Visit to a maker of feeding modules. They supply a large packaging-machine builder and renegotiate that contract every year, so fitting time on their line counts. They need a servo motor with a connector box, 8,000 a year, that goes on with four screws and two plugs.

**Duty.** 0.7 N m continuous at 4,000 rpm (290 W), 2.9 N m for acceleration, 3.4 N m through the shaft in a jam. A belt pulls 150 N at the middle of the shaft end. Cogging must stay below 2% of rated torque. 20,000 hours without greasing. It hangs on an aluminium plate of 250 x 250 x 6 mm in 40 °C air.

**Their drive.** 230 V three-phase, 2 A continuous, 8 A peak. It reads a six-pole resolver and a Pt1000 in the winding, whose circuit must be separated to IEC 61800-5-1. No brake. The resolver's zero must be adjustable from behind, with the motor in place.

**Mounting.** Flange 55 mm square, spigot 40 j6 x 2.5, four M5 screws on a 63 mm circle, driven from the motor side with a hex key. Shaft end 9 k6 x 20, plain, M3 centre thread.

**Box.** Open on top; the lid is theirs. It fits a tray 72 mm square, 99 to 171 mm behind the mounting face, rim 56.5 mm above the shaft axis, with four screws at 65 x 36 and side catches at 111 and 163 mm. A male 9-pin D-sub (left) and a 6-pole power plug at 6.35 mm pitch (right) face the shaft end.

**Limits.** 200 mm behind the mounting face, 90 mm above the axis including wires, motors side by side at 80 mm pitch, 2 kg. Body IP64; the lid protects the box.

We machine, grind, press, wind, impregnate and balance in house. Suppliers cover castings, forgings, extrusions, mouldings, sintered parts, springs, gears, plating, painting and catalogue parts.

# The design

**1. Loads first**

The belt's 150 N acts 10 mm ahead of the flange face. With bearing centres at 11 and 130 mm behind it, the front bearing carries 150 x 140/119 = 176 N and the rear one 26 N. The jam sets the torque path at 3.4 N m. The flange sets the motor's proportions.

**2. A long, slim motor behind a 55 mm flange**

The body keeps the flange's 55 mm square, with a flute in each corner for the flange screws. That leaves room for a 48 mm stator stack. At 60 mm long, with a rotor of 13.1 mm radius, rated torque needs a shear of 0.7/(2π x 0.0131² x 0.06) = 10.8 kPa at the rotor's surface, which is modest without a fan. Using all of the 200 mm would allow an 82 mm stack. At about 13 g per mm for iron, copper, magnets and housing, that adds 0.29 kg, and the rated torque doesn't need it.

Surface magnets on a six-pole core face nine wound teeth. Running clearance is 0.4 mm. A glass bandage 0.25 mm thick holds the magnets.

**3. Smooth at creep speed**

Nine slots and six poles cog 18 times a turn, every 20°. Skewing the stator by 20° would shift each slot 6.3 mm sideways at 18 mm radius, and straight liners would no longer go in. So the rotor is skewed in three packs, 6.67° apart. One rotor sheet has three key notches; each pack takes the shaft's single key in a different one. I expect under 1% cogging.

**4. Winding through a 2 mm slot mouth**

Each tooth takes 58 turns of 0.4 mm wire, laid by a 1.5 mm needle. A 2 mm lane stays free between the coils of a slot, and the wire fills 63% of the room beside it. A phase has about 27 m of wire, 3.7 ohms cold, so 1.75 A makes about 50 W hot.

An extruded PPSU liner 0.5 mm thick covers each slot. A T-shaped wedge then shuts the mouth and parts the two phases. Thin folded film would leave more room for copper, but the extrusion brings its own lips, which cover the tooth tips. The Pt1000 sits in a closed well of the moulded link ring, behind about 0.9 mm of solid plastic.

**5. Holding the stack when aluminium grows**

A die-cast housing 79 mm long, cored from both ends at 1.8°, would leave a taper of 39.5 x tan 1.8° = 1.2 mm a side to bore away. An extruded 6063-T6 section has no taper and carries the flutes, the bolt holes and a clocking groove for free.

The stack is shrunk in with 0.055 to 0.16 mm of interference. Warming by 96 K costs 48 x 11e-6 x 96 = 0.051 mm, which leaves the loosest pair 0.004 mm, too little to rely on at an estimated temperature. A nose on each sheet runs in the groove as a backstop.

**6. Five sections, four long bolts**

Front shield, stator housing, rear shield, resolver housing and cover add up to 26 + 79 + 33 + 33 + 7 = 178 mm. Separate screws at each end of the stator housing would need eight tapped holes in it. Four M3 x 110 bolts pass through it instead, into the front shield. Their heads sit in pockets of the rear shield, so the motor stays clamped when the resolver end is open. Turned registers centre the sections, and a 2.5 mm dowel clocks each of the first three joints.

**7. Bearings: fixed at the resolver, sliding in front**

The 6000 at the rear is held by shoulders and circlips. The 6001 in front slides under a 40 N wave washer. Fixing the front one instead would let the resolver's halves shift by 119 x 11e-6 x 90 = 0.12 mm as the motor warms.

With about 5 kN dynamic rating, the front bearing's fatigue life is (5,000/176)³ million turns, some 95,000 hours. I estimate up to 111 °C at the bearings, so grease sets the life: C3 clearance, FKM seals, grease for 160 °C.

**8. Resolver zero from behind**

The resolver's stator turns in a seat of the rear shield under a clamp ring with three screws. The housing round it is bored 48 mm right through. With the cover off, a straight key reaches the screw heads, which clear the bore by nearly 1 mm.

**9. Box, leads and sealing**

The tray is moulded in PA6-GF30 V0 and stands on the faced tops of two castings, with two screws in each. The rear shield's upper right corner, seen from the shaft end, is left full to take one of them; ears on the resolver housing take the rear pair. Phase leads rise 116 mm behind the flange, signal leads at 152 mm, each group through an FKM grommet. The earth wire has its own M4 screw in bare metal, and the earth pin leads the others by 2 mm. Leads run unbroken to the plugs.

O-rings of 1 mm cord, squeezed to 0.8 mm, seal the four registers.

**Making, at 8,000 a year**

- Both shields, resolver housing, cover: die-cast A380, drafted, with stock where turned. Each shield's bearing seat is cut together with one register.
- Stator housing: extruded, sawn, bored.
- Laminations: stamped M400-50A, 240 a motor.
- End insulators, link ring, rotor end plates: moulded PPS-GF40. Liners and wedges: extruded PPSU.
- Shaft: turned C45, with ground seats.
- Tie bolts: cold-headed. Clamp ring: stamped.
- Grommets: moulded FKM. Box gasket and label: die-cut.
- Bought: magnets, bearings, resolver, sensor, connectors, warning sign, standard hardware.

**Assembly**

1. Bond the stack; fit liners and end insulators; wind; add wedges, link ring and sensor; impregnate.
2. Heat the housing to 200 °C and drop the stator in from the rear.
3. Build, bandage, magnetise and balance the rotor.
4. Thread the leads through the rear shield and push it on while the bore is empty.
5. Guide the rotor in from the front, into the rear bearing; add the shaft's circlip.
6. Fit the front shield and tie bolts.
7. Fit, set and clamp the resolver; close the rear.
8. Fit grommets, earth, gasket, box and connectors; stick on the label and the warning sign; test.

**Check against the brief**

- 0.7 N m at 4,000 rpm on 230 V within 2 A: estimated at 1.75 A; to be tested on their plate at 40 °C.
- 2.9 N m within 8 A: to be tested. The teeth saturate there, so there is little in hand.
- 3.4 N m and 150 N: met by calculation. The 9 mm shaft sees 21 MPa bending and 24 MPa shear, together 47 MPa. Tripled for the sharp step, that is 140 against C45's yield of 340, with 63 of bending against a fatigue limit near 200. An outer pack's share on the key is about 20 MPa; the sheets yield near 300.
- Cogging below 2%: to be tested.
- 20,000 hours: met for fatigue, at some 95,000; grease life to be tested.
- Six-pole resolver, set from behind; Pt1000; no brake: met.
- Flange 55 mm square, spigot 40 j6 x 2.5, four holes on 63 mm, shaft end 9 k6 x 20 with M3: met. An M5 washer clears the neck by under 0.2 mm and overhangs the flat by about 0.7 mm at the flange's rounded edges. The upper right flute closes at 105 mm and the upper left at 138 mm, so those screws take a normal L-key from the side.
- Lid and connector places: met, with the tray from 99 to 171 mm, rim 56.5 mm up, screws at 65 x 36, catches at 111 and 163 mm, D-sub left, power plug right.
- Four screws and two plugs: met; the D-sub's two locking screws add fitting time, to be measured.
- Length 178 mm (limit 200), width 72.5 mm (80), height about 80 mm above the axis (90): met. The earth wire arches 23 mm over the rim and relies on the lid's headroom, which the buyer has yet to confirm; failing that, it must be laid lower.
- Mass about 1.55 kg (limit 2): met on estimate; to be weighed.
- IP64: to be tested. Only the bearing's seal guards the shaft, and the box gasket crosses a joint between castings.
- Sensor separation: to be tested.

Two further weak spots. The housing may reach 116 °C, which burns at a touch. So a hot-surface sign of 25 mm side sits on the rear cover, facing whoever reaches in from behind; on top of the motor the cable plugs would hide it. The manual, still to be written, must ask for the machine's guards to keep hands off; whether they do is an open question to the buyer. The loosest shrink fit has almost no warmth in hand and has to be tested at rated torque in 40 °C air; if it slips, the sheets' rim needs a narrower size band. At the tightest shrink fit its wall sees roughly 0.16/48 x 70,000 x 2/3 = 155 MPa, close to yield, so a trial pair at that limit has to show that the housing's registers stay round.

design.py (build123d, millimetres) builds the pieces and their assembly, and ends with product, the parts list, where each made piece names the folder of its shop programs. Part 1 of 2:

FILE: design.py
"""Permanent-magnet servo motor, frame 55, 0.7 N m at 4000 rpm, with resolver and connector box."""

import math
from functools import cache

from build123d import *


# ---- Frame. Stations (_Y) count from the flange face; round pieces are built along their own z, which points to the rear.
FRAME = 55
AXIS_Z = FRAME / 2
HOUSING_Y, REAR_Y, RESOLVER_HOUSING_Y, COVER_Y, END_Y = 26, 105, 138, 171, 178
FLUTE, FLUTE_R, EDGE_R = 18, 4.5, 1  # the corner flutes give a key its way to the flange screws
PAD = FRAME / 2  # the top of the rear castings is faced as the seat of the box
STOCK, DRAFT, CORE_DRAFT = 0.5, 1, 1.8  # machining stock and draft of the die castings
LEAD_IN = 0.4
SEAM = 0.5  # chamfer round both ends of the stator housing
TIE_R, TIE_ANGLE = 28, 150  # upper right tie bolt
CAP_AT = (-14, 23)  # upper right cover screw
M3_CLEAR = 3.4
TAP_DRILL = {2.5: 2.05, 3: 2.5, 4: 3.3, 5: 4.2}
PITCH = {2.5: 0.45, 3: 0.5, 4: 0.7, 5: 0.8}
HOUSING_REGISTER, RESOLVER_REGISTER = 50, 48
STATOR_D, SHOULDER_D, ROOM_D = 48, 47, 46.4  # stack, the shoulder that stops it, and the room in both shields
REGISTER_L, REGISTER_PLAY = 4, 0.03
DOWEL_D, DOWEL_L, DOWEL_OUT = 2.5, 8, 3
DOWEL_DRILL, DOWEL_REAM, DOWEL_SLIP, DOWEL_SPARE = 2.3, 2.48, 2.6, 0.8  # pressed into one piece, free in the other
HOUSING_DOWEL, RESOLVER_DOWEL = (14, 24), (10, 25)
CORD, GROOVE_W, GROOVE_DEPTH, GROOVE_LAND = 1, 1.6, 0.8, 1.2  # O-rings on the registers, squeezed by a fifth

# ---- Front shield: flange 55 with spigot 40 j6 and four holes for M5 on a 63 circle (IEC 60072 style, IM B5)
FLANGE_T, FLANGE_CORNER, FLANGE_PARTING, FLANGE_DRAFT = 9, 2.8, 2.5, 6
FLANGE_EDGE_R = 0.8
NECK_FLUTE, NECK_FLUTE_R = 17.2, 5.1  # round about the flange holes: room for an M5 head on its ISO 7089 washer
SPIGOT_D, SPIGOT_H = 40, 2.5
FLANGE_PCD, FLANGE_HOLE = 63, 5.8
RECESS_D, RECESS_Y, LIP_D, LIP_Y = 30, 1, 23, 4
DIMPLE_D, DIMPLE_DEPTH, DIMPLE_AT = 2, 1.5, (11, 2)  # in the right side: station, height above the axis
FRONT_BEARING, FRONT_BEARING_Y = (12, 17.1, 28, 8), 7  # 6001: bore, inner ring, outside, width
WAVE_OD, WAVE_ID, WAVE_T, WAVE_H = 27.6, 23, 0.3, 1.4  # free height 3.4, 40 N as fitted
SHIM = (20, 28, 0.5)  # DIN 988, between the wave washer and the aluminium
FRONT_HUB_D, FRONT_HUB_Y, FRONT_WEB_Y = 34, 16, 3.5
TIE_THREAD = 7.5
TIE_L, TIE_SHANK, TIE_ROLLED, TIE_SOCKET = 110, 2.68, 12, 1.6  # tie bolts

# ---- Stator: 9 slots, 6 poles; on each tooth 58 turns of 0.4 wire, needle wound, fill 63% of the room beside the needle's lane
SHEET, SHEETS = 0.5, 120
STACK = SHEET * SHEETS
STACK_Y = (HOUSING_Y + REAR_Y - STACK) / 2
SLOTS, STATOR_BORE, SHRINK_FIT = 9, 27, 0.09
STACK_SEAT_BAND, STACK_BAND = (-0.025, 0), (-0.035, 0.045)  # seat 48 M7, and the sheets' rim: the fit stays tight when the motor is hot
TOOTH_W, SLOT_MOUTH, SLOT_TOP, SLOT_FLOOR, SLOT_R = 4.2, 2, 14.5, 21.4, 1
HALF_PITCH = math.radians(180 / SLOTS)
NOSE_ANGLE, NOSE_W, NOSE_H, NOSE_PLAY = 120, 3, 0.55, 0.2  # a nose on each sheet clocks the stack in a groove of the housing
PEG_D, PEG_HOLE, PEG_L, PEG_R = 1.4, 1.7, 2, 21.8
LINER_T, LINER_OVER, LINER_PLAY = 0.5, 2.4, 0.1
LINER_L = STACK + 2 * LINER_OVER
INSULATOR_T, INSULATOR_H, INSULATOR_ID, INSULATOR_OD = 2.5, 5, 27.4, 45.8
INSULATOR_WALL, INSULATOR_FENCE = 21.95, 14.9  # radii of the walls that hold the turns in
NEEDLE_LANE, COIL_R, COIL_MID = 2, 0.55, 17  # between the two coils of a slot, for a needle of 1.5
WEDGE_W, WEDGE_T, WEDGE_WEB, WEDGE_PLAY = 5.3, 0.5, 0.8, 0.02
WEDGE_L = STACK + 2 * INSULATOR_T
EXTRUDED_BORE, EXTRUDED_HOLE = 46, 3.5

# ---- Link ring behind the rear coil ends, and the temperature sensor in its well
LINK_Y = STACK_Y + STACK + INSULATOR_T + INSULATOR_H
LINK_OD, LINK_BORE, LINK_WALL, LINK_SKIRT, LINK_RIM, LINK_GUARD = 45.2, 22, 1.2, 2, 6.5, 14  # heights from the end insulator's wall
LINK_WINDOW, LINK_D, LINK_PITCH = (7, 6), 1, 2  # a window over each coil; the sleeved links lie on three circles
LINK_LUG, LINK_LUG_PLAY = (3, 1.5), 0.2  # wide, deep
SENSOR_D, SENSOR_L = 3, 12  # over its double sleeve
WELL_D, WELL_NOSE, WELL_WALL, WELL_PLAY = 5, 2.6, 0.9, 0.05

# ---- Rotor: three bonded packs of six magnets, each turned a third of a cogging period from the next, under a glass bandage
POLES, PACKS = 6, 3
SKEW = 360 / math.lcm(SLOTS, POLES) / PACKS  # leaves under 1% of the rated torque as cogging
PACK_SHEETS, PACK_L = SHEETS // PACKS, STACK / PACKS  # a pack is stacked to its length within 0.25
CORE_D, CORE_BORE, CORE_PLAY, RIB_W, RIB_H = 21, 14, 0.03, 1.4, 0.7
MAGNET_OD, MAGNET_GAP, MAGNET_PLAY, GLUE_LINE = 25.7, 1.6, 0.5, 0.02
MAGNET_L = PACK_L - MAGNET_PLAY
KEY_W, KEY_L, KEY_SUNK, KEY_NOTCH, KEY_PLAY = 3, 36, 1.8, 1.4, 0.04  # DIN 6885 A: depths in the shaft and in the sheets
KEY_Y = STACK_Y + STACK / 2
PLATE_T, PLATE_PLAY, BANDAGE_T, BANDAGE_LAP = 2.5, 0.16, 0.25, 2

# ---- Shaft: end 9 k6 x 20, plain, with an M3 centre thread (DIN 748, DIN 332-D)
SHAFT_D, SHAFT_K6, SHAFT_L, SHAFT_THREAD = 9, 0.005, 20, 9
CENTRE_D = {3: 5, 5: 6.5}  # mouth of the centre, by its thread
COLLAR_D, WAIST_D, WAIST_Y = 16, 12.8, 100
BEARING_FIT, SEAT_PLAY = 0.004, 0.01  # k5 on the shaft, H7 in the shields
BEARING_R, BALL_D, RACE_DEPTH = 0.3, 4.76, 0.9
REAR_BEARING, REAR_BEARING_Y = (10, 15.1, 26, 8), 126  # 6000
SHAFT_CLIP, BORE_CLIP = (9.6, 1.1, 1), (27.2, 1.3, 1.2)  # DIN 471 and DIN 472: groove, its width, ring
SHAFT_END_Y, END_THREAD = 155, 10.5

# ---- Resolver, size 15, and its clamp ring
RESOLVER_Y, RESOLVER_L, RESOLVER_SEAT, RESOLVER_FLANGE_T, RESOLVER_BODY_D = 139.6, 16, 37, 2.6, 33  # the flange stands 0.2 proud, for the ring to press
RESOLVER_GAP_D, RESOLVER_ROTOR_D, RESOLVER_BORE, RESOLVER_PLAY = 20.4, 19.8, 8, 0.02
CLAMP_OD, CLAMP_ID, CLAMP_T, CLAMP_R, CLAMP_HOLE, CLAMP_GAP, CLAMP_THREAD = 47.4, 33.6, 1, 20.8, 2.8, 12, 5.8
LEAD_ANGLE, SENSOR_WAY, SENSOR_WAY_R, SENSOR_WAY_Z = 70, (7, 3), CLAMP_R, 27  # where the signal leads leave, from the piece's x

# ---- Rear shield
REAR_L = RESOLVER_HOUSING_Y - REAR_Y
POCKET_W, POCKET_R, POCKET_DEPTH = 7.4, 3.1, 8  # pockets of the tie bolts' heads
REAR_HUB_D, REAR_HUB_Z, REAR_WEB_Z, REAR_LIP_D = 33, 18.5, 28.5, 22
CORNER_CORE, CORNER_CORE_AT, CORNER_CORE_DEPTH = (8, 6.2), (-21.2, 22.6), 26.5
CAP_THREAD, BOX_THREAD, TOP_WALL = 9, 7, 8.5

# ---- Resolver housing and cover
RESOLVER_HOUSING_L, COVER_L = COVER_Y - RESOLVER_HOUSING_Y, END_Y - COVER_Y
EAR_W, EAR_L, EAR_T = 52, 9.5, 6.5  # ears for the box
COVER_ROOM_D = 44.4
COVER_WALL, COVER_DRAFT, COVER_R, HEAD_SEAT_D, HEAD_DEPTH = 2, 2, 0.8, 6, 3  # wall and screw seats

# ---- Connector box; places are (x, station)
BOX_W, BOX_H, BOX_Y, BOX_Z = 72, 22, 99, 62
BOX_MID = BOX_Y + BOX_W / 2
BOX_WALL, BOX_FLOOR, BOX_R, BOX_DRAFT = 2, 2.5, 1, 0.6
PAD_Z = AXIS_Z + PAD
LID_BOSS_AT, LID_BOSS_D, LID_HOLE, LID_HOLE_DEPTH = (32.5, 18), 6.3, 2.6, 10  # for thread-forming screws of 3
CATCH_Y, CATCH_Z, CATCH_SIZE, CATCH_CHANNEL = (111, 163), 79.5, (4.5, 1.5), (5.5, 0.7)
MARK_Y, MARK_SIZE = 132, (0.5, 1.2, 3.5)  # index notch at the foot of the right wall
BOX_SCREWS_FRONT, BOX_SCREWS_REAR = [(-8.5, 114.5), (22, 108.5)], [(-22, 143), (22, 143)]  # the front pair
BOX_SCREWS = BOX_SCREWS_FRONT + BOX_SCREWS_REAR
FOOT_D, FOOT_HOLE = 7.5, 3.6
GASKET_T, GASKET_FITTED = 2, 1.6  # box gasket and the grommets' flanges
PLINTH, PLINTH_Y, PLINTH_RIB, PLINTH_R, GASKET_W = (31, 52), 134, 1.8, 4, 4  # sealing rib under the floor
WINDOW, WINDOW_AT, DUCT_ID, DUCT_OD = (9, 19), (9, 131.5), 7, 10.5
POWER_AT, SIGNAL_AT, EARTH_AT = (2.5, 116), (-7, 152), (9, 126)  # lead holes and earth screw
LEAD_HOLE, GROMMET_BORE, GROMMET_L, GROMMET_D, GROMMET_FIT, LEAD_GRIP = 8, 5.8, 4.5, 11, 0.6, 0.3
PHASE_D, PHASE_WAYS = 1.8, [(-1.3, 0.75), (0, -1.5), (1.3, 0.75)]  # leads and their places in the grommets
RESOLVER_SLEEVE, SENSOR_SLEEVE = (3.2, (0, 1.3)), (2, (0, -1.7))

# ---- Connectors: D-sub DE-9 male (IEC 60807-3); polarised, latching power plug 2 x 3 at 6.35 pitch
DSUB_X, DSUB_Z, PLUG_X, PLUG_Z = -18.5, 77, 16.5, 76
DSUB_FLANGE, DSUB_POSTS, DSUB_SHELL, DSUB_BACK, DSUB_PITCH = (30.8, 12.5, 0.8), 25, (17.8, 9.2, 6), (19.2, 10.7, 10), (2.77, 2.84)
DSUB_TAIL, DSUB_BARREL, DSUB_PLAY = 7, (1.6, 3), 0.4  # crimp contacts, sunk in the insert
POST_AF, POST_L, POST_STUD = 4.8, 5.5, 6
PLUG_BODY, PLUG_PROUD, PLUG_PITCH, PLUG_CAVITY = (22, 15, 27.5), 7, 6.35, (5.2, 3.6, 12)
PLUG_NOTCH, PLUG_LIP, PLUG_WING_TOP, PLUG_PLAY, PLUG_BARB = 32, 1, 5, 0.2, 0.7
PLUG_FLAT, PLUG_CATCH = 0.7, (1.2, 5, 3)  # flats in the left cavities; catches for the cable plug's latches: high, wide, long
BACKSTOP, BACKSTOP_GAP = (1.3, 3.5), 0.8  # rib of the box beside the plug's left latch
PIN_D, PIN_BARREL_D, PIN_TIP, PIN_TO, EARTH_LEAD = 2.1, 2.8, 4.8, 18, 2  # the earth pin makes first and breaks last
LUG_D, LUG_HOLE, LUG_SHEET, LUG_BEND, LUG_TURN, LUG_BARREL = 8, 4.3, 0.8, 55, 90, (3.6, 3.5, 9.5)  # earth terminal
LABEL, LABEL_Y = (28, 40, 0.2), 49
SIGN_SIDE, SIGN_T = 25, 0.2  # hot-surface sign on the cover, where the cable plugs don't hide it

SCREW_HEADS = {2.5: (4.5, 2), 3: (5.5, 2.5), 4: (7, 3), 5: (8.5, 4)}  # ISO 4762: head, key
M3_WASHER, HEAVY_WASHER, LOCK_WASHER = (3.2, 7, 0.5), (5.3, 15, 2), (4.1, 7, 1.2)  # bore, outside, thickness
NUT_AF, NUT_T = 5.5, 2.4
LOW = (Align.CENTER, Align.CENTER, Align.MIN)
HIGH = (Align.CENTER, Align.CENTER, Align.MAX)


# ---------------------------------------------------------------- sketches and places
def lean(length, degrees):
    return length * math.tan(math.radians(degrees))


def polar(r, degrees):
    return r * math.cos(math.radians(degrees)), r * math.sin(math.radians(degrees))


def four(point):
    """The point and its three quarter turns; a third value is carried along."""
    x, y, *rest = point
    return [(x, y, *rest), (-y, x, *rest), (-x, -y, *rest), (y, -x, *rest)]


def two_pairs(point):
    """The point and its first quarter turn, each with its mirror image."""
    return [(side * x, y) for x, y in four(point)[:2] for side in (1, -1)]


def outline(corners, plane=Plane.XY):
    """A face through corners (x, y) or (x, y, radius)."""
    area = sum(a[0] * b[1] - b[0] * a[1] for a, b in zip(corners, [*corners[1:], corners[0]]))
    with BuildSketch(plane) as face:
        Polygon(*[c[:2] for c in (corners if area > 0 else corners[::-1])], align=None)
        for x, y, radius in (c for c in corners if len(c) > 2):
            fillet(face.vertices().sort_by_distance((x, y, 0))[0], radius)
    return face.sketch


def section(corners):
    """Half the section of a round feature, as (r, z)."""
    return outline(corners, Plane.XZ)


def level(z):
    return Plane.XY.offset(z)


def drafted(sketch, length, degrees):
    """A level sketch, drawn along +z (or -z, if the length is negative) so that it narrows by the draft."""
    way, prisms = (0, 0, math.copysign(1, length)), []
    for face in sketch.faces():
        with BuildPart() as prism:
            extrude(face, abs(length), dir=way)
            draft(prism.faces().filter_by(Axis.Z, reverse=True), Plane(origin=face.center(), z_dir=way), degrees)
        prisms.append(prism.part)
    return prisms


def mirrored(half):
    """An outline that is symmetric about x, from its half above x."""
    return [*half, *[(x, -y, *rest) for x, y, *rest in half[::-1]]]


def quarters(corners):
    return [four(c)[k] for k in range(4) for c in corners]


def fluted(flute, radius):
    """The frame's square, with a flute in each corner."""
    return quarters([(FRAME / 2, flute, EDGE_R), (flute, flute, radius), (flute, FRAME / 2, EDGE_R)])


def tapped(d, depth):
    """Section of a blind tapped hole that runs down from z = 0: thread, run-out and drill point."""
    core, floor = TAP_DRILL[d] / 2, depth + 2 * PITCH[d]
    return section([(0, 0), (d / 2, 0), (d / 2, -depth), (core, -depth), (core, -floor), (0, -floor - lean(core, 20))])


def drill_depth(d, depth):
    return depth + 2 * PITCH[d] + lean(TAP_DRILL[d] / 2, 20)


@cache
def tapped_hole(d, depth):
    with BuildPart() as hole:
        revolve(tapped(d, depth), Axis.Z)
    return hole.part


DOWEL_SEAT_DEPTH, DOWEL_SOCKET_DEPTH = DOWEL_L - DOWEL_OUT + DOWEL_SPARE, DOWEL_OUT + DOWEL_SPARE
DOWEL_DRILL_DEPTH = DOWEL_SEAT_DEPTH + DOWEL_SPARE + lean(DOWEL_DRILL / 2, 20)


@cache
def dowel_seat():
    """The reamed hole that a dowel is pressed into; it runs down from z = 0."""
    r, core = DOWEL_REAM / 2, DOWEL_DRILL / 2
    with BuildPart() as hole:
        revolve(section([(0, 0), (r + 0.2, 0), (r, -0.2), (r, -DOWEL_SEAT_DEPTH), (core, -DOWEL_SEAT_DEPTH), (core, -DOWEL_SEAT_DEPTH - DOWEL_SPARE), (0, -DOWEL_DRILL_DEPTH)]), Axis.Z)
    return hole.part


@cache
def dowel_socket():
    """The drilled hole that a dowel enters; it runs down from z = 0."""
    r = DOWEL_SLIP / 2
    with BuildPart() as hole:
        revolve(section([(0, 0), (r + 0.3, 0), (r, -0.3), (r, -DOWEL_SOCKET_DEPTH), (0, -DOWEL_SOCKET_DEPTH - lean(r, 20))]), Axis.Z)
    return hole.part


def from_front(place):
    """For a hole that runs rearward from a piece's front face."""
    return Location((*place, 0), (180, 0, 0))


def register(d, root, way):
    """Profile of a register from its tip to its root; way is the direction in which it stands."""
    r, tip = (d - REGISTER_PLAY) / 2, root + way * REGISTER_L
    return [(r - LEAD_IN, tip), (r, tip - way * LEAD_IN), (r, root)]


def ring_groove(d, root, way):
    near, far = root + way * GROOVE_LAND, root + way * (GROOVE_LAND + GROOVE_W)
    return [(d / 2 - GROOVE_DEPTH, near), (d / 2, near), (d / 2, far), (d / 2 - GROOVE_DEPTH, far)]


def outside_of(path, beyond):
    """What a turning tool takes off: all outside the path, up to the level beyond."""
    return section([(0, beyond), (0, path[0][1]), *path, (FRAME, path[-1][1]), (FRAME, beyond)])


def inside_of(path):
    """What a boring bar takes off, or a core forms."""
    return section([(0, path[0][1]), *path, (0, path[-1][1])])


def on_pad(place, front):
    """A place (x, station) on the box's seat, in the casting whose front face stands at front."""
    return Location((-place[0], PAD, place[1] - front), (-90, 0, 0))


HALF = FRAME / 2
BODY, NECK = fluted(FLUTE, FLUTE_R), fluted(NECK_FLUTE, NECK_FLUTE_R)
FLANGE = quarters([(HALF, HALF - FLANGE_CORNER, 2), (HALF - FLANGE_CORNER, HALF, 2)])
CAST_PAD = PAD + 0.9
RESOLVER_BODY = [*BODY[:2], (FLUTE, CAST_PAD, EDGE_R), (-FLUTE, CAST_PAD, EDGE_R), *BODY[4:]]
REAR_BODY = [*RESOLVER_BODY[:3], (-HALF, CAST_PAD, 2), *BODY[6:]]  # the upper right corner is full
TIE_AT = polar(TIE_R, TIE_ANGLE)
TIES, CAPS = two_pairs(TIE_AT), two_pairs(CAP_AT)
FLANGE_HOLES = four(polar(FLANGE_PCD / 2, 45))
CLAMP_SCREWS = [polar(CLAMP_R, LEAD_ANGLE + a) for a in (60, 180, 300)]
TEETH = [90 + k * 360 / SLOTS for k in range(SLOTS)]
SLOT_ANGLES = [a + 180 / SLOTS for a in TEETH]
PEGS = [polar(PEG_R, a) for a in TEETH[::3]]
LINK_LUGS = SLOT_ANGLES[1::3]


# ---------------------------------------------------------------- front shield
FRONT_SEAT_R, FRONT_SEAT_Y = (FRONT_BEARING[2] + SEAT_PLAY) / 2, FRONT_BEARING_Y - WAVE_H - SHIM[2]
FRONT_TIP = HOUSING_Y + REGISTER_L
SPIGOT_PATH = [(SPIGOT_D / 2 - LEAD_IN, -SPIGOT_H), (SPIGOT_D / 2, LEAD_IN - SPIGOT_H), (SPIGOT_D / 2, 0)]
RECESS_PATH = [(RECESS_D / 2 + 2 * LEAD_IN, -SPIGOT_H), (RECESS_D / 2, 2 * LEAD_IN - SPIGOT_H), (RECESS_D / 2, RECESS_Y), (LIP_D / 2, LIP_Y), (LIP_D / 2, FRONT_SEAT_Y + 2 * STOCK)]
FRONT_SEAT_PATH = [(FRONT_SEAT_R + 2 * LEAD_IN, FRONT_HUB_Y + LEAD_IN), (FRONT_SEAT_R, FRONT_HUB_Y - LEAD_IN), (FRONT_SEAT_R, FRONT_SEAT_Y), (LIP_D / 2 - 2 * STOCK, FRONT_SEAT_Y)]
FRONT_SHUT = FRONT_SEAT_Y + STOCK  # where the two cores meet
FRONT_NOSE_CORE = [(RECESS_D / 2 - 0.4, -SPIGOT_H - STOCK), (RECESS_D / 2 - 0.7, RECESS_Y - 0.1), (LIP_D / 2 - 0.4, LIP_Y - 0.3), (LIP_D / 2 - 0.7, FRONT_SHUT)]
FRONT_ROOM_CORE = [
    (FRONT_SEAT_R - 0.8, FRONT_SHUT, 0.8), (FRONT_SEAT_R - 0.25, FRONT_HUB_Y), (FRONT_HUB_D / 2, FRONT_HUB_Y, 0.8),
    (FRONT_HUB_D / 2 + 0.6, FRONT_WEB_Y, 1), (ROOM_D / 2 - lean(FRONT_TIP - FRONT_WEB_Y, CORE_DRAFT), FRONT_WEB_Y, 1), (ROOM_D / 2, FRONT_TIP + STOCK)]


def cast_boss(d, root, way, length):
    """A round boss as cast, with stock on its side and end."""
    r, face = d / 2 + STOCK, root + way * STOCK
    return inside_of([(r + 1, root - way), (r + 1, face), (r + 0.1, face, 0.8), (r - 0.15, face + way * length)])


@cache
def flange_pin():
    """A flange hole as cast, to be drilled out."""
    with BuildPart() as pin:
        revolve(inside_of([(FLANGE_HOLE / 2 - 0.45, -STOCK), (FLANGE_HOLE / 2 - 0.6, FLANGE_PARTING), (FLANGE_HOLE / 2 - 0.2, FLANGE_T)]), Axis.Z)
    return pin.part


@cache
def front_shield_casting():
    with BuildPart() as boss:  # the flutes run on through its foot
        revolve(cast_boss(HOUSING_REGISTER, HOUSING_Y, 1, REGISTER_L), Axis.Z)
        add(drafted(outline(NECK, level(FLANGE_PARTING)), FRONT_TIP, DRAFT), mode=Mode.INTERSECT)
    with BuildPart() as casting:
        add(drafted(outline(FLANGE, level(FLANGE_PARTING)), FLANGE_T - FLANGE_PARTING, DRAFT))
        fillet(casting.edges().group_by(Axis.Z)[-1], FLANGE_EDGE_R)
        add(drafted(outline(FLANGE, level(FLANGE_PARTING)), -FLANGE_PARTING - STOCK, FLANGE_DRAFT))
        add(drafted(outline(NECK, level(FLANGE_PARTING)), HOUSING_Y + STOCK - FLANGE_PARTING, DRAFT))
        revolve(cast_boss(SPIGOT_D, 0, -1, SPIGOT_H), Axis.Z)
        add(boss.part)
        revolve(inside_of(FRONT_NOSE_CORE), Axis.Z, mode=Mode.SUBTRACT)
        revolve(inside_of(FRONT_ROOM_CORE), Axis.Z, mode=Mode.SUBTRACT)  # bearing hub and room for the coil ends
        with Locations(*FLANGE_HOLES):
            add(flange_pin(), mode=Mode.SUBTRACT)
    return casting.part


def make_front_shield():
    with BuildPart() as shield:
        add(front_shield_casting())
        revolve(outside_of(SPIGOT_PATH, -SPIGOT_H - 1), Axis.Z, mode=Mode.SUBTRACT)
        revolve(inside_of(RECESS_PATH), Axis.Z, mode=Mode.SUBTRACT)
        revolve(outside_of(register(HOUSING_REGISTER, HOUSING_Y, 1), FRONT_TIP + 1), Axis.Z, mode=Mode.SUBTRACT)
        revolve(section(ring_groove(HOUSING_REGISTER, HOUSING_Y, 1)), Axis.Z, mode=Mode.SUBTRACT)
        revolve(inside_of(FRONT_SEAT_PATH), Axis.Z, mode=Mode.SUBTRACT)  # seat 28 H7, in which the bearing slides
        with Locations(*FLANGE_HOLES):
            Cylinder(FLANGE_HOLE / 2, FLANGE_T, align=LOW, mode=Mode.SUBTRACT)
        with Locations(*[(x, y, HOUSING_Y) for x, y in TIES]):
            add(tapped_hole(3, TIE_THREAD), mode=Mode.SUBTRACT)
        with Locations((*HOUSING_DOWEL, HOUSING_Y)):
            add(dowel_socket(), mode=Mode.SUBTRACT)
        with Locations(Location((-HALF, DIMPLE_AT[1], DIMPLE_AT[0]), (0, 90, 0))):
            Cylinder(DIMPLE_D / 2, DIMPLE_DEPTH, align=LOW, mode=Mode.SUBTRACT)
    return shield.part


# ---------------------------------------------------------------- stator housing
HOUSING_L, SHOULDER_Z = REAR_Y - HOUSING_Y, STACK_Y - HOUSING_Y
MOUTH = (0.4, 0.8)  # lead-in for the O-rings: radial, long
RELIEF = (0.2, 1.5)  # at the stack's shoulder: deep, long
SOCKET_R, SOCKET_DEPTH = HOUSING_REGISTER / 2, REGISTER_L + 0.3
HOUSING_REAR_PATH = [
    (SOCKET_R + MOUTH[0], HOUSING_L), (SOCKET_R, HOUSING_L - MOUTH[1]), (SOCKET_R, HOUSING_L - SOCKET_DEPTH), (STATOR_D / 2, HOUSING_L - SOCKET_DEPTH - 2),
    (STATOR_D / 2, SHOULDER_Z + RELIEF[1]), (STATOR_D / 2 + RELIEF[0], SHOULDER_Z + RELIEF[1] / 2), (STATOR_D / 2 + RELIEF[0], SHOULDER_Z), (EXTRUDED_BORE / 2 - 0.3, SHOULDER_Z)]
HOUSING_FRONT_PATH = [(SOCKET_R + MOUTH[0], 0), (SOCKET_R, MOUTH[1]), (SOCKET_R, SOCKET_DEPTH), (SHOULDER_D / 2, SOCKET_DEPTH + 1), (SHOULDER_D / 2, SHOULDER_Z + 0.5)]


def extruded_bore():
    """With the groove for the stack's nose, which stays inside the sockets and their seals"""
    with BuildSketch() as bore:
        Circle(EXTRUDED_BORE / 2)
        with PolarLocations(STATOR_D / 2 + NOSE_H + NOSE_PLAY, 1, NOSE_ANGLE):
            RectangleRounded(NOSE_W, NOSE_W + NOSE_PLAY, 0.4, align=(Align.MAX, Align.CENTER))
    return bore.sketch


def make_stator_housing():
    with BuildPart() as housing:
        extrude(outline(BODY), HOUSING_L)
        chamfer(housing.edges().group_by(Axis.Z)[0] + housing.edges().group_by(Axis.Z)[-1], SEAM)
        extrude(extruded_bore(), HOUSING_L, mode=Mode.SUBTRACT)
        with Locations(from_front(HOUSING_DOWEL), (*HOUSING_DOWEL, HOUSING_L)):
            add(dowel_seat(), mode=Mode.SUBTRACT)
        with Locations(*TIES):
            Cylinder(EXTRUDED_HOLE / 2, HOUSING_L, align=LOW, mode=Mode.SUBTRACT)
        revolve(inside_of(HOUSING_REAR_PATH), Axis.Z, mode=Mode.SUBTRACT)  # the stack stops on the shoulder
        revolve(inside_of(HOUSING_FRONT_PATH), Axis.Z, mode=Mode.SUBTRACT)
    return housing.part


# ---------------------------------------------------------------- rear shield
REAR_TIP, REAR_SEAT_R, REAR_SEAT_Z = REAR_L + REGISTER_L, (REAR_BEARING[2] + SEAT_PLAY) / 2, REAR_BEARING_Y - REAR_Y
REAR_REGISTERS = [(HOUSING_REGISTER, 0, -1), (RESOLVER_REGISTER, REAR_L, 1)]
CLIP_Z, RESOLVER_Z = REAR_SEAT_Z + REAR_BEARING[3], RESOLVER_Y - REAR_Y
REAR_SEAT_PATH = [
    (RESOLVER_SEAT / 2 + 0.3, REAR_TIP), (RESOLVER_SEAT / 2, REAR_TIP - 0.3), (RESOLVER_SEAT / 2, RESOLVER_Z), (REAR_SEAT_R + LEAD_IN, RESOLVER_Z),
    (REAR_SEAT_R, RESOLVER_Z - LEAD_IN), (REAR_SEAT_R, REAR_SEAT_Z), (REAR_LIP_D / 2, REAR_SEAT_Z), (REAR_LIP_D / 2, REAR_HUB_Z - STOCK)]
CLIP_GROOVE = [(REAR_SEAT_R - 1, CLIP_Z), (BORE_CLIP[0] / 2, CLIP_Z), (BORE_CLIP[0] / 2, CLIP_Z + BORE_CLIP[1]), (REAR_SEAT_R - 1, CLIP_Z + BORE_CLIP[1])]
REAR_ROOM_CORE = [
    (ROOM_D / 2, -REGISTER_L - STOCK), (ROOM_D / 2 - lean(REAR_WEB_Z + REGISTER_L, CORE_DRAFT), REAR_WEB_Z, 1),
    (REAR_HUB_D / 2 + 0.6, REAR_WEB_Z, 1), (REAR_HUB_D / 2, REAR_HUB_Z, 0.8)]
REAR_SEAT_CORE = [
    (REAR_LIP_D / 2 - 0.7, REAR_HUB_Z), (REAR_LIP_D / 2 - 0.4, REAR_SEAT_Z + STOCK), (REAR_SEAT_R - 0.9, REAR_SEAT_Z + STOCK, 0.8), (REAR_SEAT_R - 0.25, RESOLVER_Z + STOCK),
    (RESOLVER_SEAT / 2 - 0.7, RESOLVER_Z + STOCK, 0.8), (RESOLVER_SEAT / 2 - 0.4, REAR_TIP + STOCK)]
POCKET_Z = REAR_L - POCKET_DEPTH
POCKET_END, POCKET_LOW = TIE_AT[0] + POCKET_R, TIE_AT[1] - POCKET_R
POCKET = [(-HALF - 4, POCKET_LOW), (POCKET_END, POCKET_LOW, POCKET_R), (POCKET_END, POCKET_LOW + POCKET_W, POCKET_R), (-HALF - 4, POCKET_LOW + POCKET_W)]
POCKETS = [(POCKET, (0, 90)), ([(-x, *rest) for x, *rest in POCKET[::-1]], (0, -90))]  # right and left hand, each in a side and in the underside


def above_pad():
    return outline([(-FRAME, PAD), (FRAME, PAD), (FRAME, FRAME), (-FRAME, FRAME)], level(-REGISTER_L))


@cache
def rear_shield_casting():
    with BuildPart() as casting:
        add(drafted(outline(REAR_BODY, level(-STOCK)), REAR_L + 2 * STOCK, DRAFT))
        for d, root, way in REAR_REGISTERS:
            revolve(cast_boss(d, root, way, REGISTER_L), Axis.Z)
        revolve(inside_of(REAR_ROOM_CORE), Axis.Z, mode=Mode.SUBTRACT)  # room for the winding's links and leads
        revolve(inside_of(REAR_SEAT_CORE), Axis.Z, mode=Mode.SUBTRACT)
        with BuildSketch(level(REAR_L + STOCK), mode=Mode.PRIVATE) as corner:  # the full corner is cored from behind
            with Locations(CORNER_CORE_AT):
                RectangleRounded(*CORNER_CORE, 2.5)
        add(drafted(corner.sketch, -CORNER_CORE_DEPTH, CORE_DRAFT + 0.1), mode=Mode.SUBTRACT)
    return casting.part


def make_rear_shield():
    with BuildPart() as shield:
        add(rear_shield_casting())
        for d, root, way in REAR_REGISTERS:
            revolve(outside_of(register(d, root, way), root + way * (REGISTER_L + 1)), Axis.Z, mode=Mode.SUBTRACT)
            revolve(section(ring_groove(d, root, way)), Axis.Z, mode=Mode.SUBTRACT)
        revolve(inside_of(REAR_SEAT_PATH), Axis.Z, mode=Mode.SUBTRACT)  # resolver seat and bearing seat 26 H7
        revolve(section(CLIP_GROOVE), Axis.Z, mode=Mode.SUBTRACT)
        extrude(above_pad(), FRAME, mode=Mode.SUBTRACT)
        for corners, turns in POCKETS:
            for turn in turns:
                extrude(outline(corners, level(POCKET_Z).rotated((0, 0, turn))), POCKET_DEPTH, mode=Mode.SUBTRACT)
        with Locations(*TIES):
            Cylinder(M3_CLEAR / 2, REAR_L, align=LOW, mode=Mode.SUBTRACT)
        with Locations(*[(x, y, REAR_L) for x, y in CAPS]):
            add(tapped_hole(3, CAP_THREAD), mode=Mode.SUBTRACT)
        with Locations(*[(x, y, REAR_TIP) for x, y in CLAMP_SCREWS]):
            add(tapped_hole(2.5, CLAMP_THREAD), mode=Mode.SUBTRACT)
        with BuildSketch(level(SENSOR_WAY_Z)):  # window for the sensor's lead
            with PolarLocations(SENSOR_WAY_R, 1, LEAD_ANGLE):
                SlotOverall(*SENSOR_WAY, rotation=90)
        extrude(amount=REAR_L, mode=Mode.SUBTRACT)
        with Locations(from_front(HOUSING_DOWEL)):
            add(dowel_socket(), mode=Mode.SUBTRACT)
        with Locations((*RESOLVER_DOWEL, REAR_L)):
            add(dowel_seat(), mode=Mode.SUBTRACT)
        with Locations(on_pad(BOX_SCREWS_FRONT[1], REAR_Y)):
            add(tapped_hole(3, BOX_THREAD), mode=Mode.SUBTRACT)
        for place, d in ((BOX_SCREWS_FRONT[0], 3), (EARTH_AT, 4), (POWER_AT, LEAD_HOLE)):  # M3, M4 and the way of the phase leads go through
            with Locations(on_pad(place, REAR_Y)):
                Cylinder(d / 2, TOP_WALL, align=HIGH, mode=Mode.SUBTRACT)
    return shield.part


# ---------------------------------------------------------------- resolver housing and cover
RESOLVER_ROOM_R, CORES_MEET = RESOLVER_REGISTER / 2, RESOLVER_HOUSING_L / 2
RESOLVER_ROOM_CORE = [(RESOLVER_ROOM_R - 0.25, -STOCK), (RESOLVER_ROOM_R - 0.95, CORES_MEET), (RESOLVER_ROOM_R - 0.25, RESOLVER_HOUSING_L + STOCK)]
RESOLVER_ROOM_PATH = [(RESOLVER_ROOM_R + MOUTH[0], 0), (RESOLVER_ROOM_R, MOUTH[1]), (RESOLVER_ROOM_R, RESOLVER_HOUSING_L - MOUTH[1]), (RESOLVER_ROOM_R + MOUTH[0], RESOLVER_HOUSING_L)]


@cache
def resolver_housing_casting():
    with BuildPart() as casting:
        add(drafted(outline(RESOLVER_BODY, level(-STOCK)), RESOLVER_HOUSING_L + 2 * STOCK, DRAFT))
        ears = [(x, y, 1.5) for x, y in ((-EAR_W / 2, PAD - EAR_T), (EAR_W / 2, PAD - EAR_T), (EAR_W / 2, CAST_PAD), (-EAR_W / 2, CAST_PAD))]
        add(drafted(outline(ears, level(-STOCK)), EAR_L + STOCK, 3 * DRAFT))  # for the box's rear screws
        revolve(inside_of(RESOLVER_ROOM_CORE), Axis.Z, mode=Mode.SUBTRACT)
    return casting.part


def make_resolver_housing():
    with BuildPart() as housing:
        add(resolver_housing_casting())
        Cylinder(FRAME, 1, align=HIGH, mode=Mode.SUBTRACT)  # both ends are faced
        with Locations((0, 0, RESOLVER_HOUSING_L)):
            Cylinder(FRAME, 1, align=LOW, mode=Mode.SUBTRACT)
        revolve(inside_of(RESOLVER_ROOM_PATH), Axis.Z, mode=Mode.SUBTRACT)  # bored through: a straight key reaches the resolver's screws with only the cover off
        extrude(above_pad(), FRAME, mode=Mode.SUBTRACT)
        with Locations(*CAPS):
            Cylinder(M3_CLEAR / 2, RESOLVER_HOUSING_L, align=LOW, mode=Mode.SUBTRACT)
        with Locations(from_front(RESOLVER_DOWEL)):
            add(dowel_socket(), mode=Mode.SUBTRACT)
        with Locations(*[on_pad(place, RESOLVER_HOUSING_Y) for place in BOX_SCREWS_REAR]):
            Cylinder(3 / 2, EAR_T + 1, align=HIGH, mode=Mode.SUBTRACT)  # M3, through the ears
        with Locations(on_pad(SIGNAL_AT, RESOLVER_HOUSING_Y)):
            Cylinder(LEAD_HOLE / 2, TOP_WALL, align=HIGH, mode=Mode.SUBTRACT)
    return housing.part


COVER_ROOM_CORE = [(COVER_ROOM_D / 2, -REGISTER_L - STOCK), (COVER_ROOM_D / 2 - 0.55, COVER_L - COVER_WALL, 1.5)]
COVER_HOLE_CORE = [(M3_CLEAR / 2, -STOCK), (M3_CLEAR / 2 + 0.2, COVER_L - HEAD_DEPTH), (HEAD_SEAT_D / 2 - 0.1, COVER_L - HEAD_DEPTH), (HEAD_SEAT_D / 2 + 0.1, COVER_L)]


@cache
def cover_hole():
    with BuildPart() as hole:
        revolve(inside_of(COVER_HOLE_CORE), Axis.Z)
    return hole.part


@cache
def rear_cover_casting():
    with BuildPart() as casting:
        add(drafted(outline([(x, y, max(r, 1.5)) for x, y, r in BODY], level(-STOCK)), COVER_L + STOCK, COVER_DRAFT))
        fillet(casting.edges().group_by(Axis.Z)[-1], COVER_R)
        revolve(cast_boss(RESOLVER_REGISTER, 0, -1, REGISTER_L), Axis.Z)
        revolve(inside_of(COVER_ROOM_CORE), Axis.Z, mode=Mode.SUBTRACT)
        with Locations(*CAPS):
            add(cover_hole(), mode=Mode.SUBTRACT)
    return casting.part


def make_rear_cover():
    with BuildPart() as cover:
        add(rear_cover_casting())
        revolve(outside_of(register(RESOLVER_REGISTER, 0, -1), -REGISTER_L - 1), Axis.Z, mode=Mode.SUBTRACT)
        revolve(section(ring_groove(RESOLVER_REGISTER, 0, -1)), Axis.Z, mode=Mode.SUBTRACT)
    return cover.part


def ring(bore, outside, thickness):
    with BuildPart() as flat:
        with BuildSketch():
            Circle(outside / 2)
            Circle(bore / 2, mode=Mode.SUBTRACT)
        extrude(amount=thickness)
    return flat.part


# ---------------------------------------------------------------- stator
def slot_half_width(r, lining=0):
    """Half the width of a slot, r along its middle line."""
    return r * math.tan(HALF_PITCH) - (TOOTH_W / 2 + lining) / math.cos(HALF_PITCH)


def slot(lining=0):
    """A slot along +x, with its mouth into the bore."""
    top, floor, radius = SLOT_TOP + lining, SLOT_FLOOR - lining, SLOT_R - lining
    return mirrored([(STATOR_BORE / 2 - 1, SLOT_MOUTH / 2), (top, SLOT_MOUTH / 2), (top, slot_half_width(top, lining), radius), (floor, slot_half_width(floor, lining), radius)])


def stator_rim():
    with BuildSketch() as rim:
        Circle((STATOR_D + SHRINK_FIT) / 2)
        with PolarLocations(STATOR_D / 2, 1, NOSE_ANGLE):
            RectangleRounded(2 * NOSE_H, NOSE_W, SHEET / 2)
    return rim.sketch


def make_stator_lamination():
    with BuildPart() as lamination:
        with BuildSketch():
            add(stator_rim())
            Circle(STATOR_BORE / 2, mode=Mode.SUBTRACT)
            with PolarLocations(0, SLOTS, SLOT_ANGLES[0]):
                add(outline(slot()), mode=Mode.SUBTRACT)
            with Locations(*PEGS):
                Circle(PEG_HOLE / 2, mode=Mode.SUBTRACT)  # line the stack up, and take the insulators' pegs
        extrude(amount=SHEET)
    return lamination.part


def make_slot_liner():
    """Its lips cover the teeth's tips, and its ends run on through the insulators: 2.9 of creepage from wire to iron there."""
    with BuildPart() as liner:
        extrude(outline([*slot()[1:-1], *slot(LINER_T)[-2:0:-1]]), LINER_L)
    return liner.part


WEDGE_FOOT, LINER_FLOOR = SLOT_TOP + LINER_T + WEDGE_PLAY, SLOT_FLOOR - LINER_T
COIL_IN, COIL_FROM, COIL_TO = TOOTH_W / 2 + LINER_T, WEDGE_FOOT + WEDGE_T + 0.1, LINER_FLOOR - 0.05


def make_slot_wedge():
    """Pushed into the needle's lane after winding. Its foot shuts the mouth and laps both lips of the liner, for 2.6 of creepage from wire to iron; its web parts the two phases."""
    back, tip, round_end = WEDGE_FOOT + WEDGE_T, LINER_FLOOR - 0.1, 0.48 * WEDGE_T
    with BuildPart() as wedge:
        extrude(outline(mirrored([(WEDGE_FOOT, WEDGE_W / 2, round_end), (back, WEDGE_W / 2, round_end), (back, WEDGE_WEB / 2, 0.3), (tip, WEDGE_WEB / 2, 0.3)])), WEDGE_L)
    return wedge.part


@cache
def tooth_cap():
    """The round back over a tooth's end, with the fence that keeps the turns out of the bore."""
    inner = INSULATOR_ID / 2
    with BuildPart() as cap:
        revolve(section([(inner, 0), (INSULATOR_FENCE, 0), (INSULATOR_FENCE - 0.05, INSULATOR_H), (inner + 0.05, INSULATOR_H)]).rotate(Axis.Z, -13), Axis.Z, 26)
        with BuildSketch(Plane.YZ.offset(inner + 0.3)):
            Circle(COIL_IN - 0.02)
            Rectangle(2 * COIL_IN, COIL_IN, align=(Align.CENTER, Align.MAX), mode=Mode.SUBTRACT)
        extrude(amount=INSULATOR_WALL - inner)
    return cap.part


def make_end_insulator():
    inner, outer, top = INSULATOR_WALL, INSULATOR_OD / 2, INSULATOR_T + INSULATOR_H
    with BuildPart() as insulator:
        with BuildSketch():
            Circle(outer)
            Circle(INSULATOR_ID / 2, mode=Mode.SUBTRACT)
            with PolarLocations(0, SLOTS, SLOT_ANGLES[0]):
                add(outline(slot(-LINER_PLAY)), mode=Mode.SUBTRACT)
        extrude(amount=INSULATOR_T)
        revolve(section([(inner, INSULATOR_T), (outer, INSULATOR_T), (outer - 0.05, top), (inner + 0.05, top)]), Axis.Z)
        with Locations((0, 0, top)):  # notches that centre and clock the link ring
            with PolarLocations(outer, len(LINK_LUGS), LINK_LUGS[0]):
                Box(4, LINK_LUG[0] + LINK_LUG_PLAY, LINK_LUG[1] + LINK_LUG_PLAY, align=HIGH, mode=Mode.SUBTRACT)
        with Locations((0, 0, INSULATOR_T)):
            with PolarLocations(0, SLOTS, TEETH[0]):
                add(tooth_cap())
        with BuildSketch():  # cored under each tooth's back
            with PolarLocations(COIL_MID, SLOTS, TEETH[0]):
                SlotOverall(TOOTH_W + 0.8, TOOTH_W / 2)
        extrude(amount=INSULATOR_T, mode=Mode.SUBTRACT)
        with Locations(*PEGS):
            Cylinder(PEG_D / 2, PEG_L, align=HIGH)
    return insulator.part


def coil_side():
    """Corners of one side of a coil, whose tooth points along +x."""
    c, s = math.cos(HALF_PITCH), math.sin(HALF_PITCH)
    in_slot = [(COIL_FROM, slot_half_width(COIL_FROM, LINER_T)), (COIL_TO, slot_half_width(COIL_TO, LINER_T)), (COIL_TO, NEEDLE_LANE / 2), (COIL_FROM, NEEDLE_LANE / 2)]
    return [(u * c + v * s, u * s - v * c, COIL_R) for u, v in in_slot]


def make_coil():
    """The turns on one tooth, drawn as their envelope"""
    with BuildPart() as coil:
        for way, z in ((1, STACK + INSULATOR_T), (-1, -INSULATOR_T)):
            turns = outline([(x, way * y, r) for x, y, r in coil_side()], level(z))
            extrude(turns, STACK + 2 * INSULATOR_T, dir=(0, 0, -way))
            revolve(turns, Axis((0, 0, z), (1, 0, 0)), 180)
    return coil.part


SENSOR_AT, SENSOR_Z = polar(COIL_MID, LEAD_ANGLE), WELL_WALL - WELL_NOSE


@cache
def sensor_well():
    """Its shut nose lies in the resin between two coil ends. Its wall is the second insulation between the winding and the sensor's circuit."""
    r, top = WELL_D / 2, SENSOR_Z + SENSOR_L
    with BuildPart() as well:
        revolve(inside_of([(r - 0.1, -WELL_NOSE, r - 0.3), (r, LINK_SKIRT), (r - 0.08, top)]), Axis.Z)
    return well.part


@cache
def sensor_pocket():
    r = (SENSOR_D + WELL_PLAY) / 2
    with BuildPart() as pocket:
        revolve(inside_of([(r, SENSOR_Z, SENSOR_D / 2 - 0.3), (r + 0.1, SENSOR_Z + SENSOR_L)]), Axis.Z)
    return pocket.part


def make_link_ring():
    """A trough in which the coils' links and the leads' joints are set in resin; its inner wall keeps the leads off the shaft."""
    bore, outer, floor = LINK_BORE / 2, LINK_OD / 2, LINK_SKIRT + LINK_WALL
    guard, rim = bore + LINK_WALL, outer - LINK_WALL
    with BuildPart() as link_ring:
        revolve(section([
            (bore, LINK_SKIRT), (rim, LINK_SKIRT, 0.5), (rim + 0.05, 0), (outer - 0.05, 0), (outer, LINK_SKIRT), (outer - 0.08, LINK_RIM), (rim + 0.06, LINK_RIM), (rim, floor, 0.5),
            (guard + 0.1, floor, 0.5), (guard - 0.02, LINK_GUARD), (bore + 0.12, LINK_GUARD)]), Axis.Z)
        for angle in LINK_LUGS:
            sweep_angle = math.degrees(LINK_LUG[0] / outer)
            lug = section([(rim + 0.05, 0), (rim + 0.08, -LINK_LUG[1]), (outer - 0.08, -LINK_LUG[1]), (outer - 0.05, 0)])
            revolve(lug.rotate(Axis.Z, angle - sweep_angle / 2), Axis.Z, sweep_angle)
        with BuildSketch(level(LINK_SKIRT)):
            with PolarLocations(COIL_MID, SLOTS, TEETH[0]):
                RectangleRounded(*LINK_WINDOW, 1)
        extrude(amount=LINK_WALL, mode=Mode.SUBTRACT)
        with Locations(SENSOR_AT):
            add(sensor_well())
            add(sensor_pocket(), mode=Mode.SUBTRACT)
    return link_ring.part


def make_temperature_sensor():
    with BuildPart() as sensor:
        revolve(inside_of([(SENSOR_D / 2, 0, SENSOR_D / 2 - 0.3), (SENSOR_D / 2, SENSOR_L)]), Axis.Z)
    return sensor.part


# ---------------------------------------------------------------- rotor
PLATE_Y = STACK_Y - PLATE_T
COLLAR_Y = FRONT_BEARING_Y + FRONT_BEARING[3]
SHAFT_CLIP_Y = REAR_BEARING_Y + REAR_BEARING[3]
SHAFT_SEATS = [  # diameter, from, to; these are ground
    (SHAFT_D + SHAFT_K6, -SHAFT_L, 0), (FRONT_BEARING[0] + BEARING_FIT, 0, COLLAR_Y), (CORE_BORE - CORE_PLAY, PLATE_Y, WAIST_Y),
    (REAR_BEARING[0] + BEARING_FIT, REAR_BEARING_Y, RESOLVER_Y), (RESOLVER_BORE - RESOLVER_PLAY, RESOLVER_Y, SHAFT_END_Y)]
SHAFT_STEPS = sorted([*SHAFT_SEATS, (COLLAR_D, COLLAR_Y, PLATE_Y), (WAIST_D, WAIST_Y, REAR_BEARING_Y)], key=lambda step: step[1])
SHAFT_CHAMFER = 0.3


def shaft_profile(stock=0):
    """From the front end to the rear; each step has a lead-in on the side from which its part goes on."""
    profile = []
    for step in SHAFT_STEPS:
        d, start, end = step
        r, c = d / 2 + stock * (step in SHAFT_SEATS), SHAFT_CHAMFER
        profile += [(d / 2 - c, start), (r, start + r - d / 2 + c)] if start <= COLLAR_Y else [(r, start)]
        profile += [(r, end - (r - d / 2 + c)), (d / 2 - c, end)] if end > COLLAR_Y else [(r, end)]
    return profile


KEY_SEAT = Plane(origin=(CORE_BORE / 2 - KEY_SUNK, 0, KEY_Y), x_dir=(0, 0, 1), z_dir=(1, 0, 0))


def make_shaft():
    groove_r, groove_end = SHAFT_CLIP[0] / 2, SHAFT_CLIP_Y + SHAFT_CLIP[1]
    with BuildPart() as shaft:
        revolve(inside_of(shaft_profile()), Axis.Z)
        revolve(section([(groove_r, SHAFT_CLIP_Y), (COLLAR_D, SHAFT_CLIP_Y), (COLLAR_D, groove_end), (groove_r, groove_end)]), Axis.Z, mode=Mode.SUBTRACT)
        for end, d, depth in ((Location((0, 0, -SHAFT_L), (180, 0, 0)), 3, SHAFT_THREAD), (Location((0, 0, SHAFT_END_Y)), 5, END_THREAD)):
            with Locations(end):
                add(tapped_hole(d, depth), mode=Mode.SUBTRACT)
                Cone(0, CENTRE_D[d] / 2, lean(CENTRE_D[d] / 2, 60), align=HIGH, mode=Mode.SUBTRACT)  # 60 degree centre
        with BuildSketch(KEY_SEAT):
            SlotOverall(KEY_L, KEY_W)
        extrude(amount=KEY_W, mode=Mode.SUBTRACT)
    return shaft.part


def make_key():
    with BuildPart() as key:
        with BuildSketch():
            SlotOverall(KEY_L, KEY_W)
        extrude(amount=KEY_W)
        chamfer(key.edges().group_by(Axis.Z)[0] + key.edges().group_by(Axis.Z)[-1], 0.2)
    return key.part


RIBS = [(k + 0.5) * 360 / POLES for k in range(POLES)]
PACK_TURNS = [(k - (PACKS - 1) / 2) * (2 * 360 / POLES + SKEW) for k in range(PACKS)]  # a pair of poles and one step of the skew


def make_rotor_lamination():
    """Three key notches: each pack takes the key in another one, and that sets the skew. They also line the sheets up while a pack is bonded."""
    with BuildPart() as lamination:
        with BuildSketch():
            Circle(CORE_D / 2)
            with PolarLocations(CORE_D / 2, POLES, RIBS[0]):
                RectangleRounded(2 * RIB_H, RIB_W, 0.3)  # ribs space the magnets and take their torque
            Circle(CORE_BORE / 2, mode=Mode.SUBTRACT)
            for turn in PACK_TURNS:
                with PolarLocations(CORE_BORE / 2, 1, -turn):
                    RectangleRounded(2 * KEY_NOTCH, KEY_W + KEY_PLAY, SHEET / 2, mode=Mode.SUBTRACT)
        extrude(amount=SHEET)
    return lamination.part

def make_magnet():
    """On +x, with flanks parallel to the ribs."""
    with BuildPart() as magnet:
        with BuildSketch(mode=Mode.PRIVATE) as poles:
            Circle(MAGNET_OD / 2)
            Circle(CORE_D / 2 + GLUE_LINE, mode=Mode.SUBTRACT)
            with PolarLocations(MAGNET_OD / 2, POLES, RIBS[0]):
                Rectangle(MAGNET_OD / 2, MAGNET_GAP, mode=Mode.SUBTRACT)
        extrude(poles.faces().sort_by(Axis.X)[-1], MAGNET_L)
    return magnet.part


def make_rotor_end_plate():
    """Lies on the core, clear of the magnets, and carries the bandage's edge."""
    bore = (CORE_BORE - CORE_PLAY + PLATE_PLAY) / 2
    with BuildPart() as plate:
        revolve(section([(bore, 0), (MAGNET_OD / 2, 0), (MAGNET_OD / 2, -PLATE_T, 0.5), (bore, -PLATE_T)]), Axis.Z)
    return plate.part


def make_bandage():
    return ring(MAGNET_OD, MAGNET_OD + 2 * BANDAGE_T, STACK + 2 * BANDAGE_LAP)


# ---------------------------------------------------------------- resolver
OUTLET_Z, OUTLET_R = SIGNAL_AT[1] - RESOLVER_Y, RESOLVER_BODY_D / 2 + 1


def make_resolver_stator():
    flange, body, bore = (RESOLVER_SEAT - 2 * RESOLVER_PLAY) / 2, RESOLVER_BODY_D / 2, RESOLVER_GAP_D / 2
    with BuildPart() as stator:
        revolve(section([(bore, 0), (flange - 0.4, 0), (flange, 0.4), (flange, RESOLVER_FLANGE_T), (body, RESOLVER_FLANGE_T), (body, RESOLVER_L, 0.8), (bore, RESOLVER_L)]), Axis.Z)
        with Locations(Location((*polar(OUTLET_R - 1, LEAD_ANGLE), OUTLET_Z), (0, 0, LEAD_ANGLE))):
            Box(2, 6, 5)  # terminals of the six leads
    return stator.part


def make_resolver_rotor():
    return ring(RESOLVER_BORE, RESOLVER_ROTOR_D, RESOLVER_L)


def clamp_outline():
    """Open at the top, for the leads."""
    with BuildSketch() as flat:
        Circle(CLAMP_OD / 2)
        Circle(CLAMP_ID / 2, mode=Mode.SUBTRACT)
        with PolarLocations(CLAMP_R, 1, LEAD_ANGLE):
            Rectangle(CLAMP_OD / 2, CLAMP_GAP, mode=Mode.SUBTRACT)
        fillet(flat.vertices().filter_by(lambda v: v.Y > CLAMP_ID / 4), 1)
    return flat.sketch


def make_clamp_ring():
    with BuildPart() as clamp:
        extrude(clamp_outline(), CLAMP_T)
        with Locations(*CLAMP_SCREWS):
            Hole(CLAMP_HOLE / 2)
    return clamp.part


# ---------------------------------------------------------------- connector box; origin under the middle of its floor
def in_box(place):
    return place[0], place[1] - BOX_MID


BOX_FRONT = Plane.XZ.offset(BOX_W / 2)  # outer face of the front wall
DSUB_H, PLUG_H = DSUB_Z - BOX_Z, PLUG_Z - BOX_Z
POSTS = [DSUB_X - DSUB_POSTS / 2, DSUB_X + DSUB_POSTS / 2]
FOOT_H = BOX_Z - PAD_Z
LID_BOSSES = [(sx * LID_BOSS_AT[0], sy * LID_BOSS_AT[1]) for sx in (-1, 1) for sy in (-1, 1)]


def tray(inset, floor):
    """The box's outer body, or with an inset its room. The front stands square, for the connectors; the rest has draft."""
    half = BOX_W / 2 + lean(BOX_H, BOX_DRAFT) - inset
    front = -BOX_W / 2 + inset if inset else -half
    with BuildPart() as body:
        rim = outline([(x, y, BOX_R) for x, y in ((-half, front), (half, front), (half, half), (-half, half))], level(BOX_H))
        add(drafted(rim, floor - BOX_H, BOX_DRAFT))
        split(bisect_by=BOX_FRONT, keep=Keep.BOTTOM)
        if inset:
            fillet(body.edges().group_by(Axis.Z)[0], BOX_R / 2)
    return body.part


def front_openings():
    """Notches for both connectors, and holes for the D-sub's posts."""
    plug, lip, wing_top = PLUG_NOTCH / 2, PLUG_NOTCH / 2 - PLUG_LIP, PLUG_H + PLUG_WING_TOP + PLUG_PLAY
    half = [(plug, PLUG_H - PLUG_BODY[1] / 2 - PLUG_PLAY), (plug, wing_top), (lip, wing_top), (lip, BOX_H)]
    with BuildSketch(BOX_FRONT) as openings:
        add(outline([(PLUG_X + x, z) for x, z in half] + [(PLUG_X - x, z) for x, z in half[::-1]]))
        with Locations((DSUB_X, DSUB_H - (DSUB_BACK[1] + DSUB_PLAY) / 2)):
            Rectangle(DSUB_BACK[0] + DSUB_PLAY, BOX_H - DSUB_H + (DSUB_BACK[1] + DSUB_PLAY) / 2, align=(Align.CENTER, Align.MIN))
        with Locations(*[(x, DSUB_H) for x in POSTS]):
            Circle(M3_WASHER[0] / 2)
    return openings.sketch


def catch_slots(x):
    """Slots for the catches of the machine's lid, seen from the side."""
    with BuildSketch(Plane.YZ.offset(x)) as slots:
        with Locations(*[(y - BOX_MID, CATCH_Z - BOX_Z) for y in CATCH_Y]):
            Rectangle(*CATCH_SIZE)
    return slots.sketch


@cache
def make_connector_box():
    inner = BOX_W / 2 - BOX_WALL
    with BuildPart() as box:
        add(tray(0, 0))
        add(tray(BOX_WALL, BOX_FLOOR), mode=Mode.SUBTRACT)
        with Locations(*[(x, y, 1) for x, y in LID_BOSSES]):  # for the screws of the machine's lid
            Cone(LID_BOSS_D / 2 + 0.1, LID_BOSS_D / 2 - 0.15, BOX_H - 1, align=LOW)
        with Locations(*[(x, y, BOX_H) for x, y in LID_BOSSES]):
            Cone(LID_HOLE / 2 - 0.1, LID_HOLE / 2, LID_HOLE_DEPTH, align=HIGH, mode=Mode.SUBTRACT)
        with Locations(*LID_BOSSES):  # cored from below too
            Cone(LID_HOLE / 2 + 0.2, LID_HOLE / 2, LID_HOLE_DEPTH, align=LOW, mode=Mode.SUBTRACT)
        with BuildSketch(level(BOX_H), mode=Mode.PRIVATE) as channels:  # channels that lead the catches down to their slots
            with Locations(*[(side * inner, y - BOX_MID) for side in (-1, 1) for y in CATCH_Y]):
                RectangleRounded(2 * CATCH_CHANNEL[1] + 0.4, CATCH_CHANNEL[0], 0.4)
        add(drafted(channels.sketch, CATCH_Z - CATCH_SIZE[1] - BOX_Z - BOX_H, DRAFT), mode=Mode.SUBTRACT)
        for side in (-1, 1):
            extrude(catch_slots(side * inner), 2 * BOX_WALL, dir=(side, 0, 0), mode=Mode.SUBTRACT)
        extrude(front_openings(), BOX_WALL + STOCK, dir=(0, 1, 0), mode=Mode.SUBTRACT)
        with BuildSketch(level(BOX_FLOOR), mode=Mode.PRIVATE) as backstop:  # backs the plug's left latch, as the wall does the right one
            with Locations((PLUG_X - PLUG_NOTCH / 2 - PLUG_BARB - BACKSTOP_GAP, -inner - BOX_WALL / 2)):
                Rectangle(BACKSTOP[0], BACKSTOP[1] + BOX_WALL / 2, align=(Align.MAX, Align.MIN))
        add(drafted(backstop.sketch, PLUG_H - BOX_FLOOR, BOX_DRAFT))
        with Locations((BOX_W / 2, MARK_Y - BOX_MID)):
            Box(2 * MARK_SIZE[0], MARK_SIZE[1], MARK_SIZE[2] - 0.5, align=LOW, mode=Mode.SUBTRACT)
        rib_h = FOOT_H - GASKET_FITTED  # sealing rib and feet
        for z, length, grow, mode in ((0, -rib_h, PLINTH_RIB, Mode.ADD), (-rib_h, rib_h, 0.2 - PLINTH_RIB, Mode.SUBTRACT)):
            with BuildSketch(level(z), mode=Mode.PRIVATE) as plinth:
                with Locations(in_box((0, PLINTH_Y))):
                    RectangleRounded(PLINTH[0] + grow, PLINTH[1] + grow, PLINTH_R + grow / 2)
            add(drafted(plinth.sketch, length, DRAFT), mode=mode)
        with Locations(*[in_box(place) for place in BOX_SCREWS]):
            Cone(FOOT_D / 2 - 0.1, FOOT_D / 2 + 0.05, FOOT_H, align=HIGH)
        with Locations(in_box(POWER_AT), in_box(SIGNAL_AT)):  # ducts for the leads, which hold the grommets down
            Cone(DUCT_OD / 2 - 0.1, DUCT_OD / 2 + 0.05, rib_h, align=HIGH)
        for places, d in ((BOX_SCREWS, FOOT_HOLE), ((POWER_AT, SIGNAL_AT), DUCT_ID)):
            with Locations(*[(*in_box(place), BOX_FLOOR) for place in places]):
                Cone(d / 2 + 0.15, d / 2, BOX_FLOOR + FOOT_H, align=HIGH, mode=Mode.SUBTRACT)
        with BuildSketch():  # way of the earth wire, and of the key to its screw
            with Locations(in_box(WINDOW_AT)):
                RectangleRounded(*WINDOW, 3)
        extrude(amount=BOX_FLOOR, mode=Mode.SUBTRACT)
    return box.part
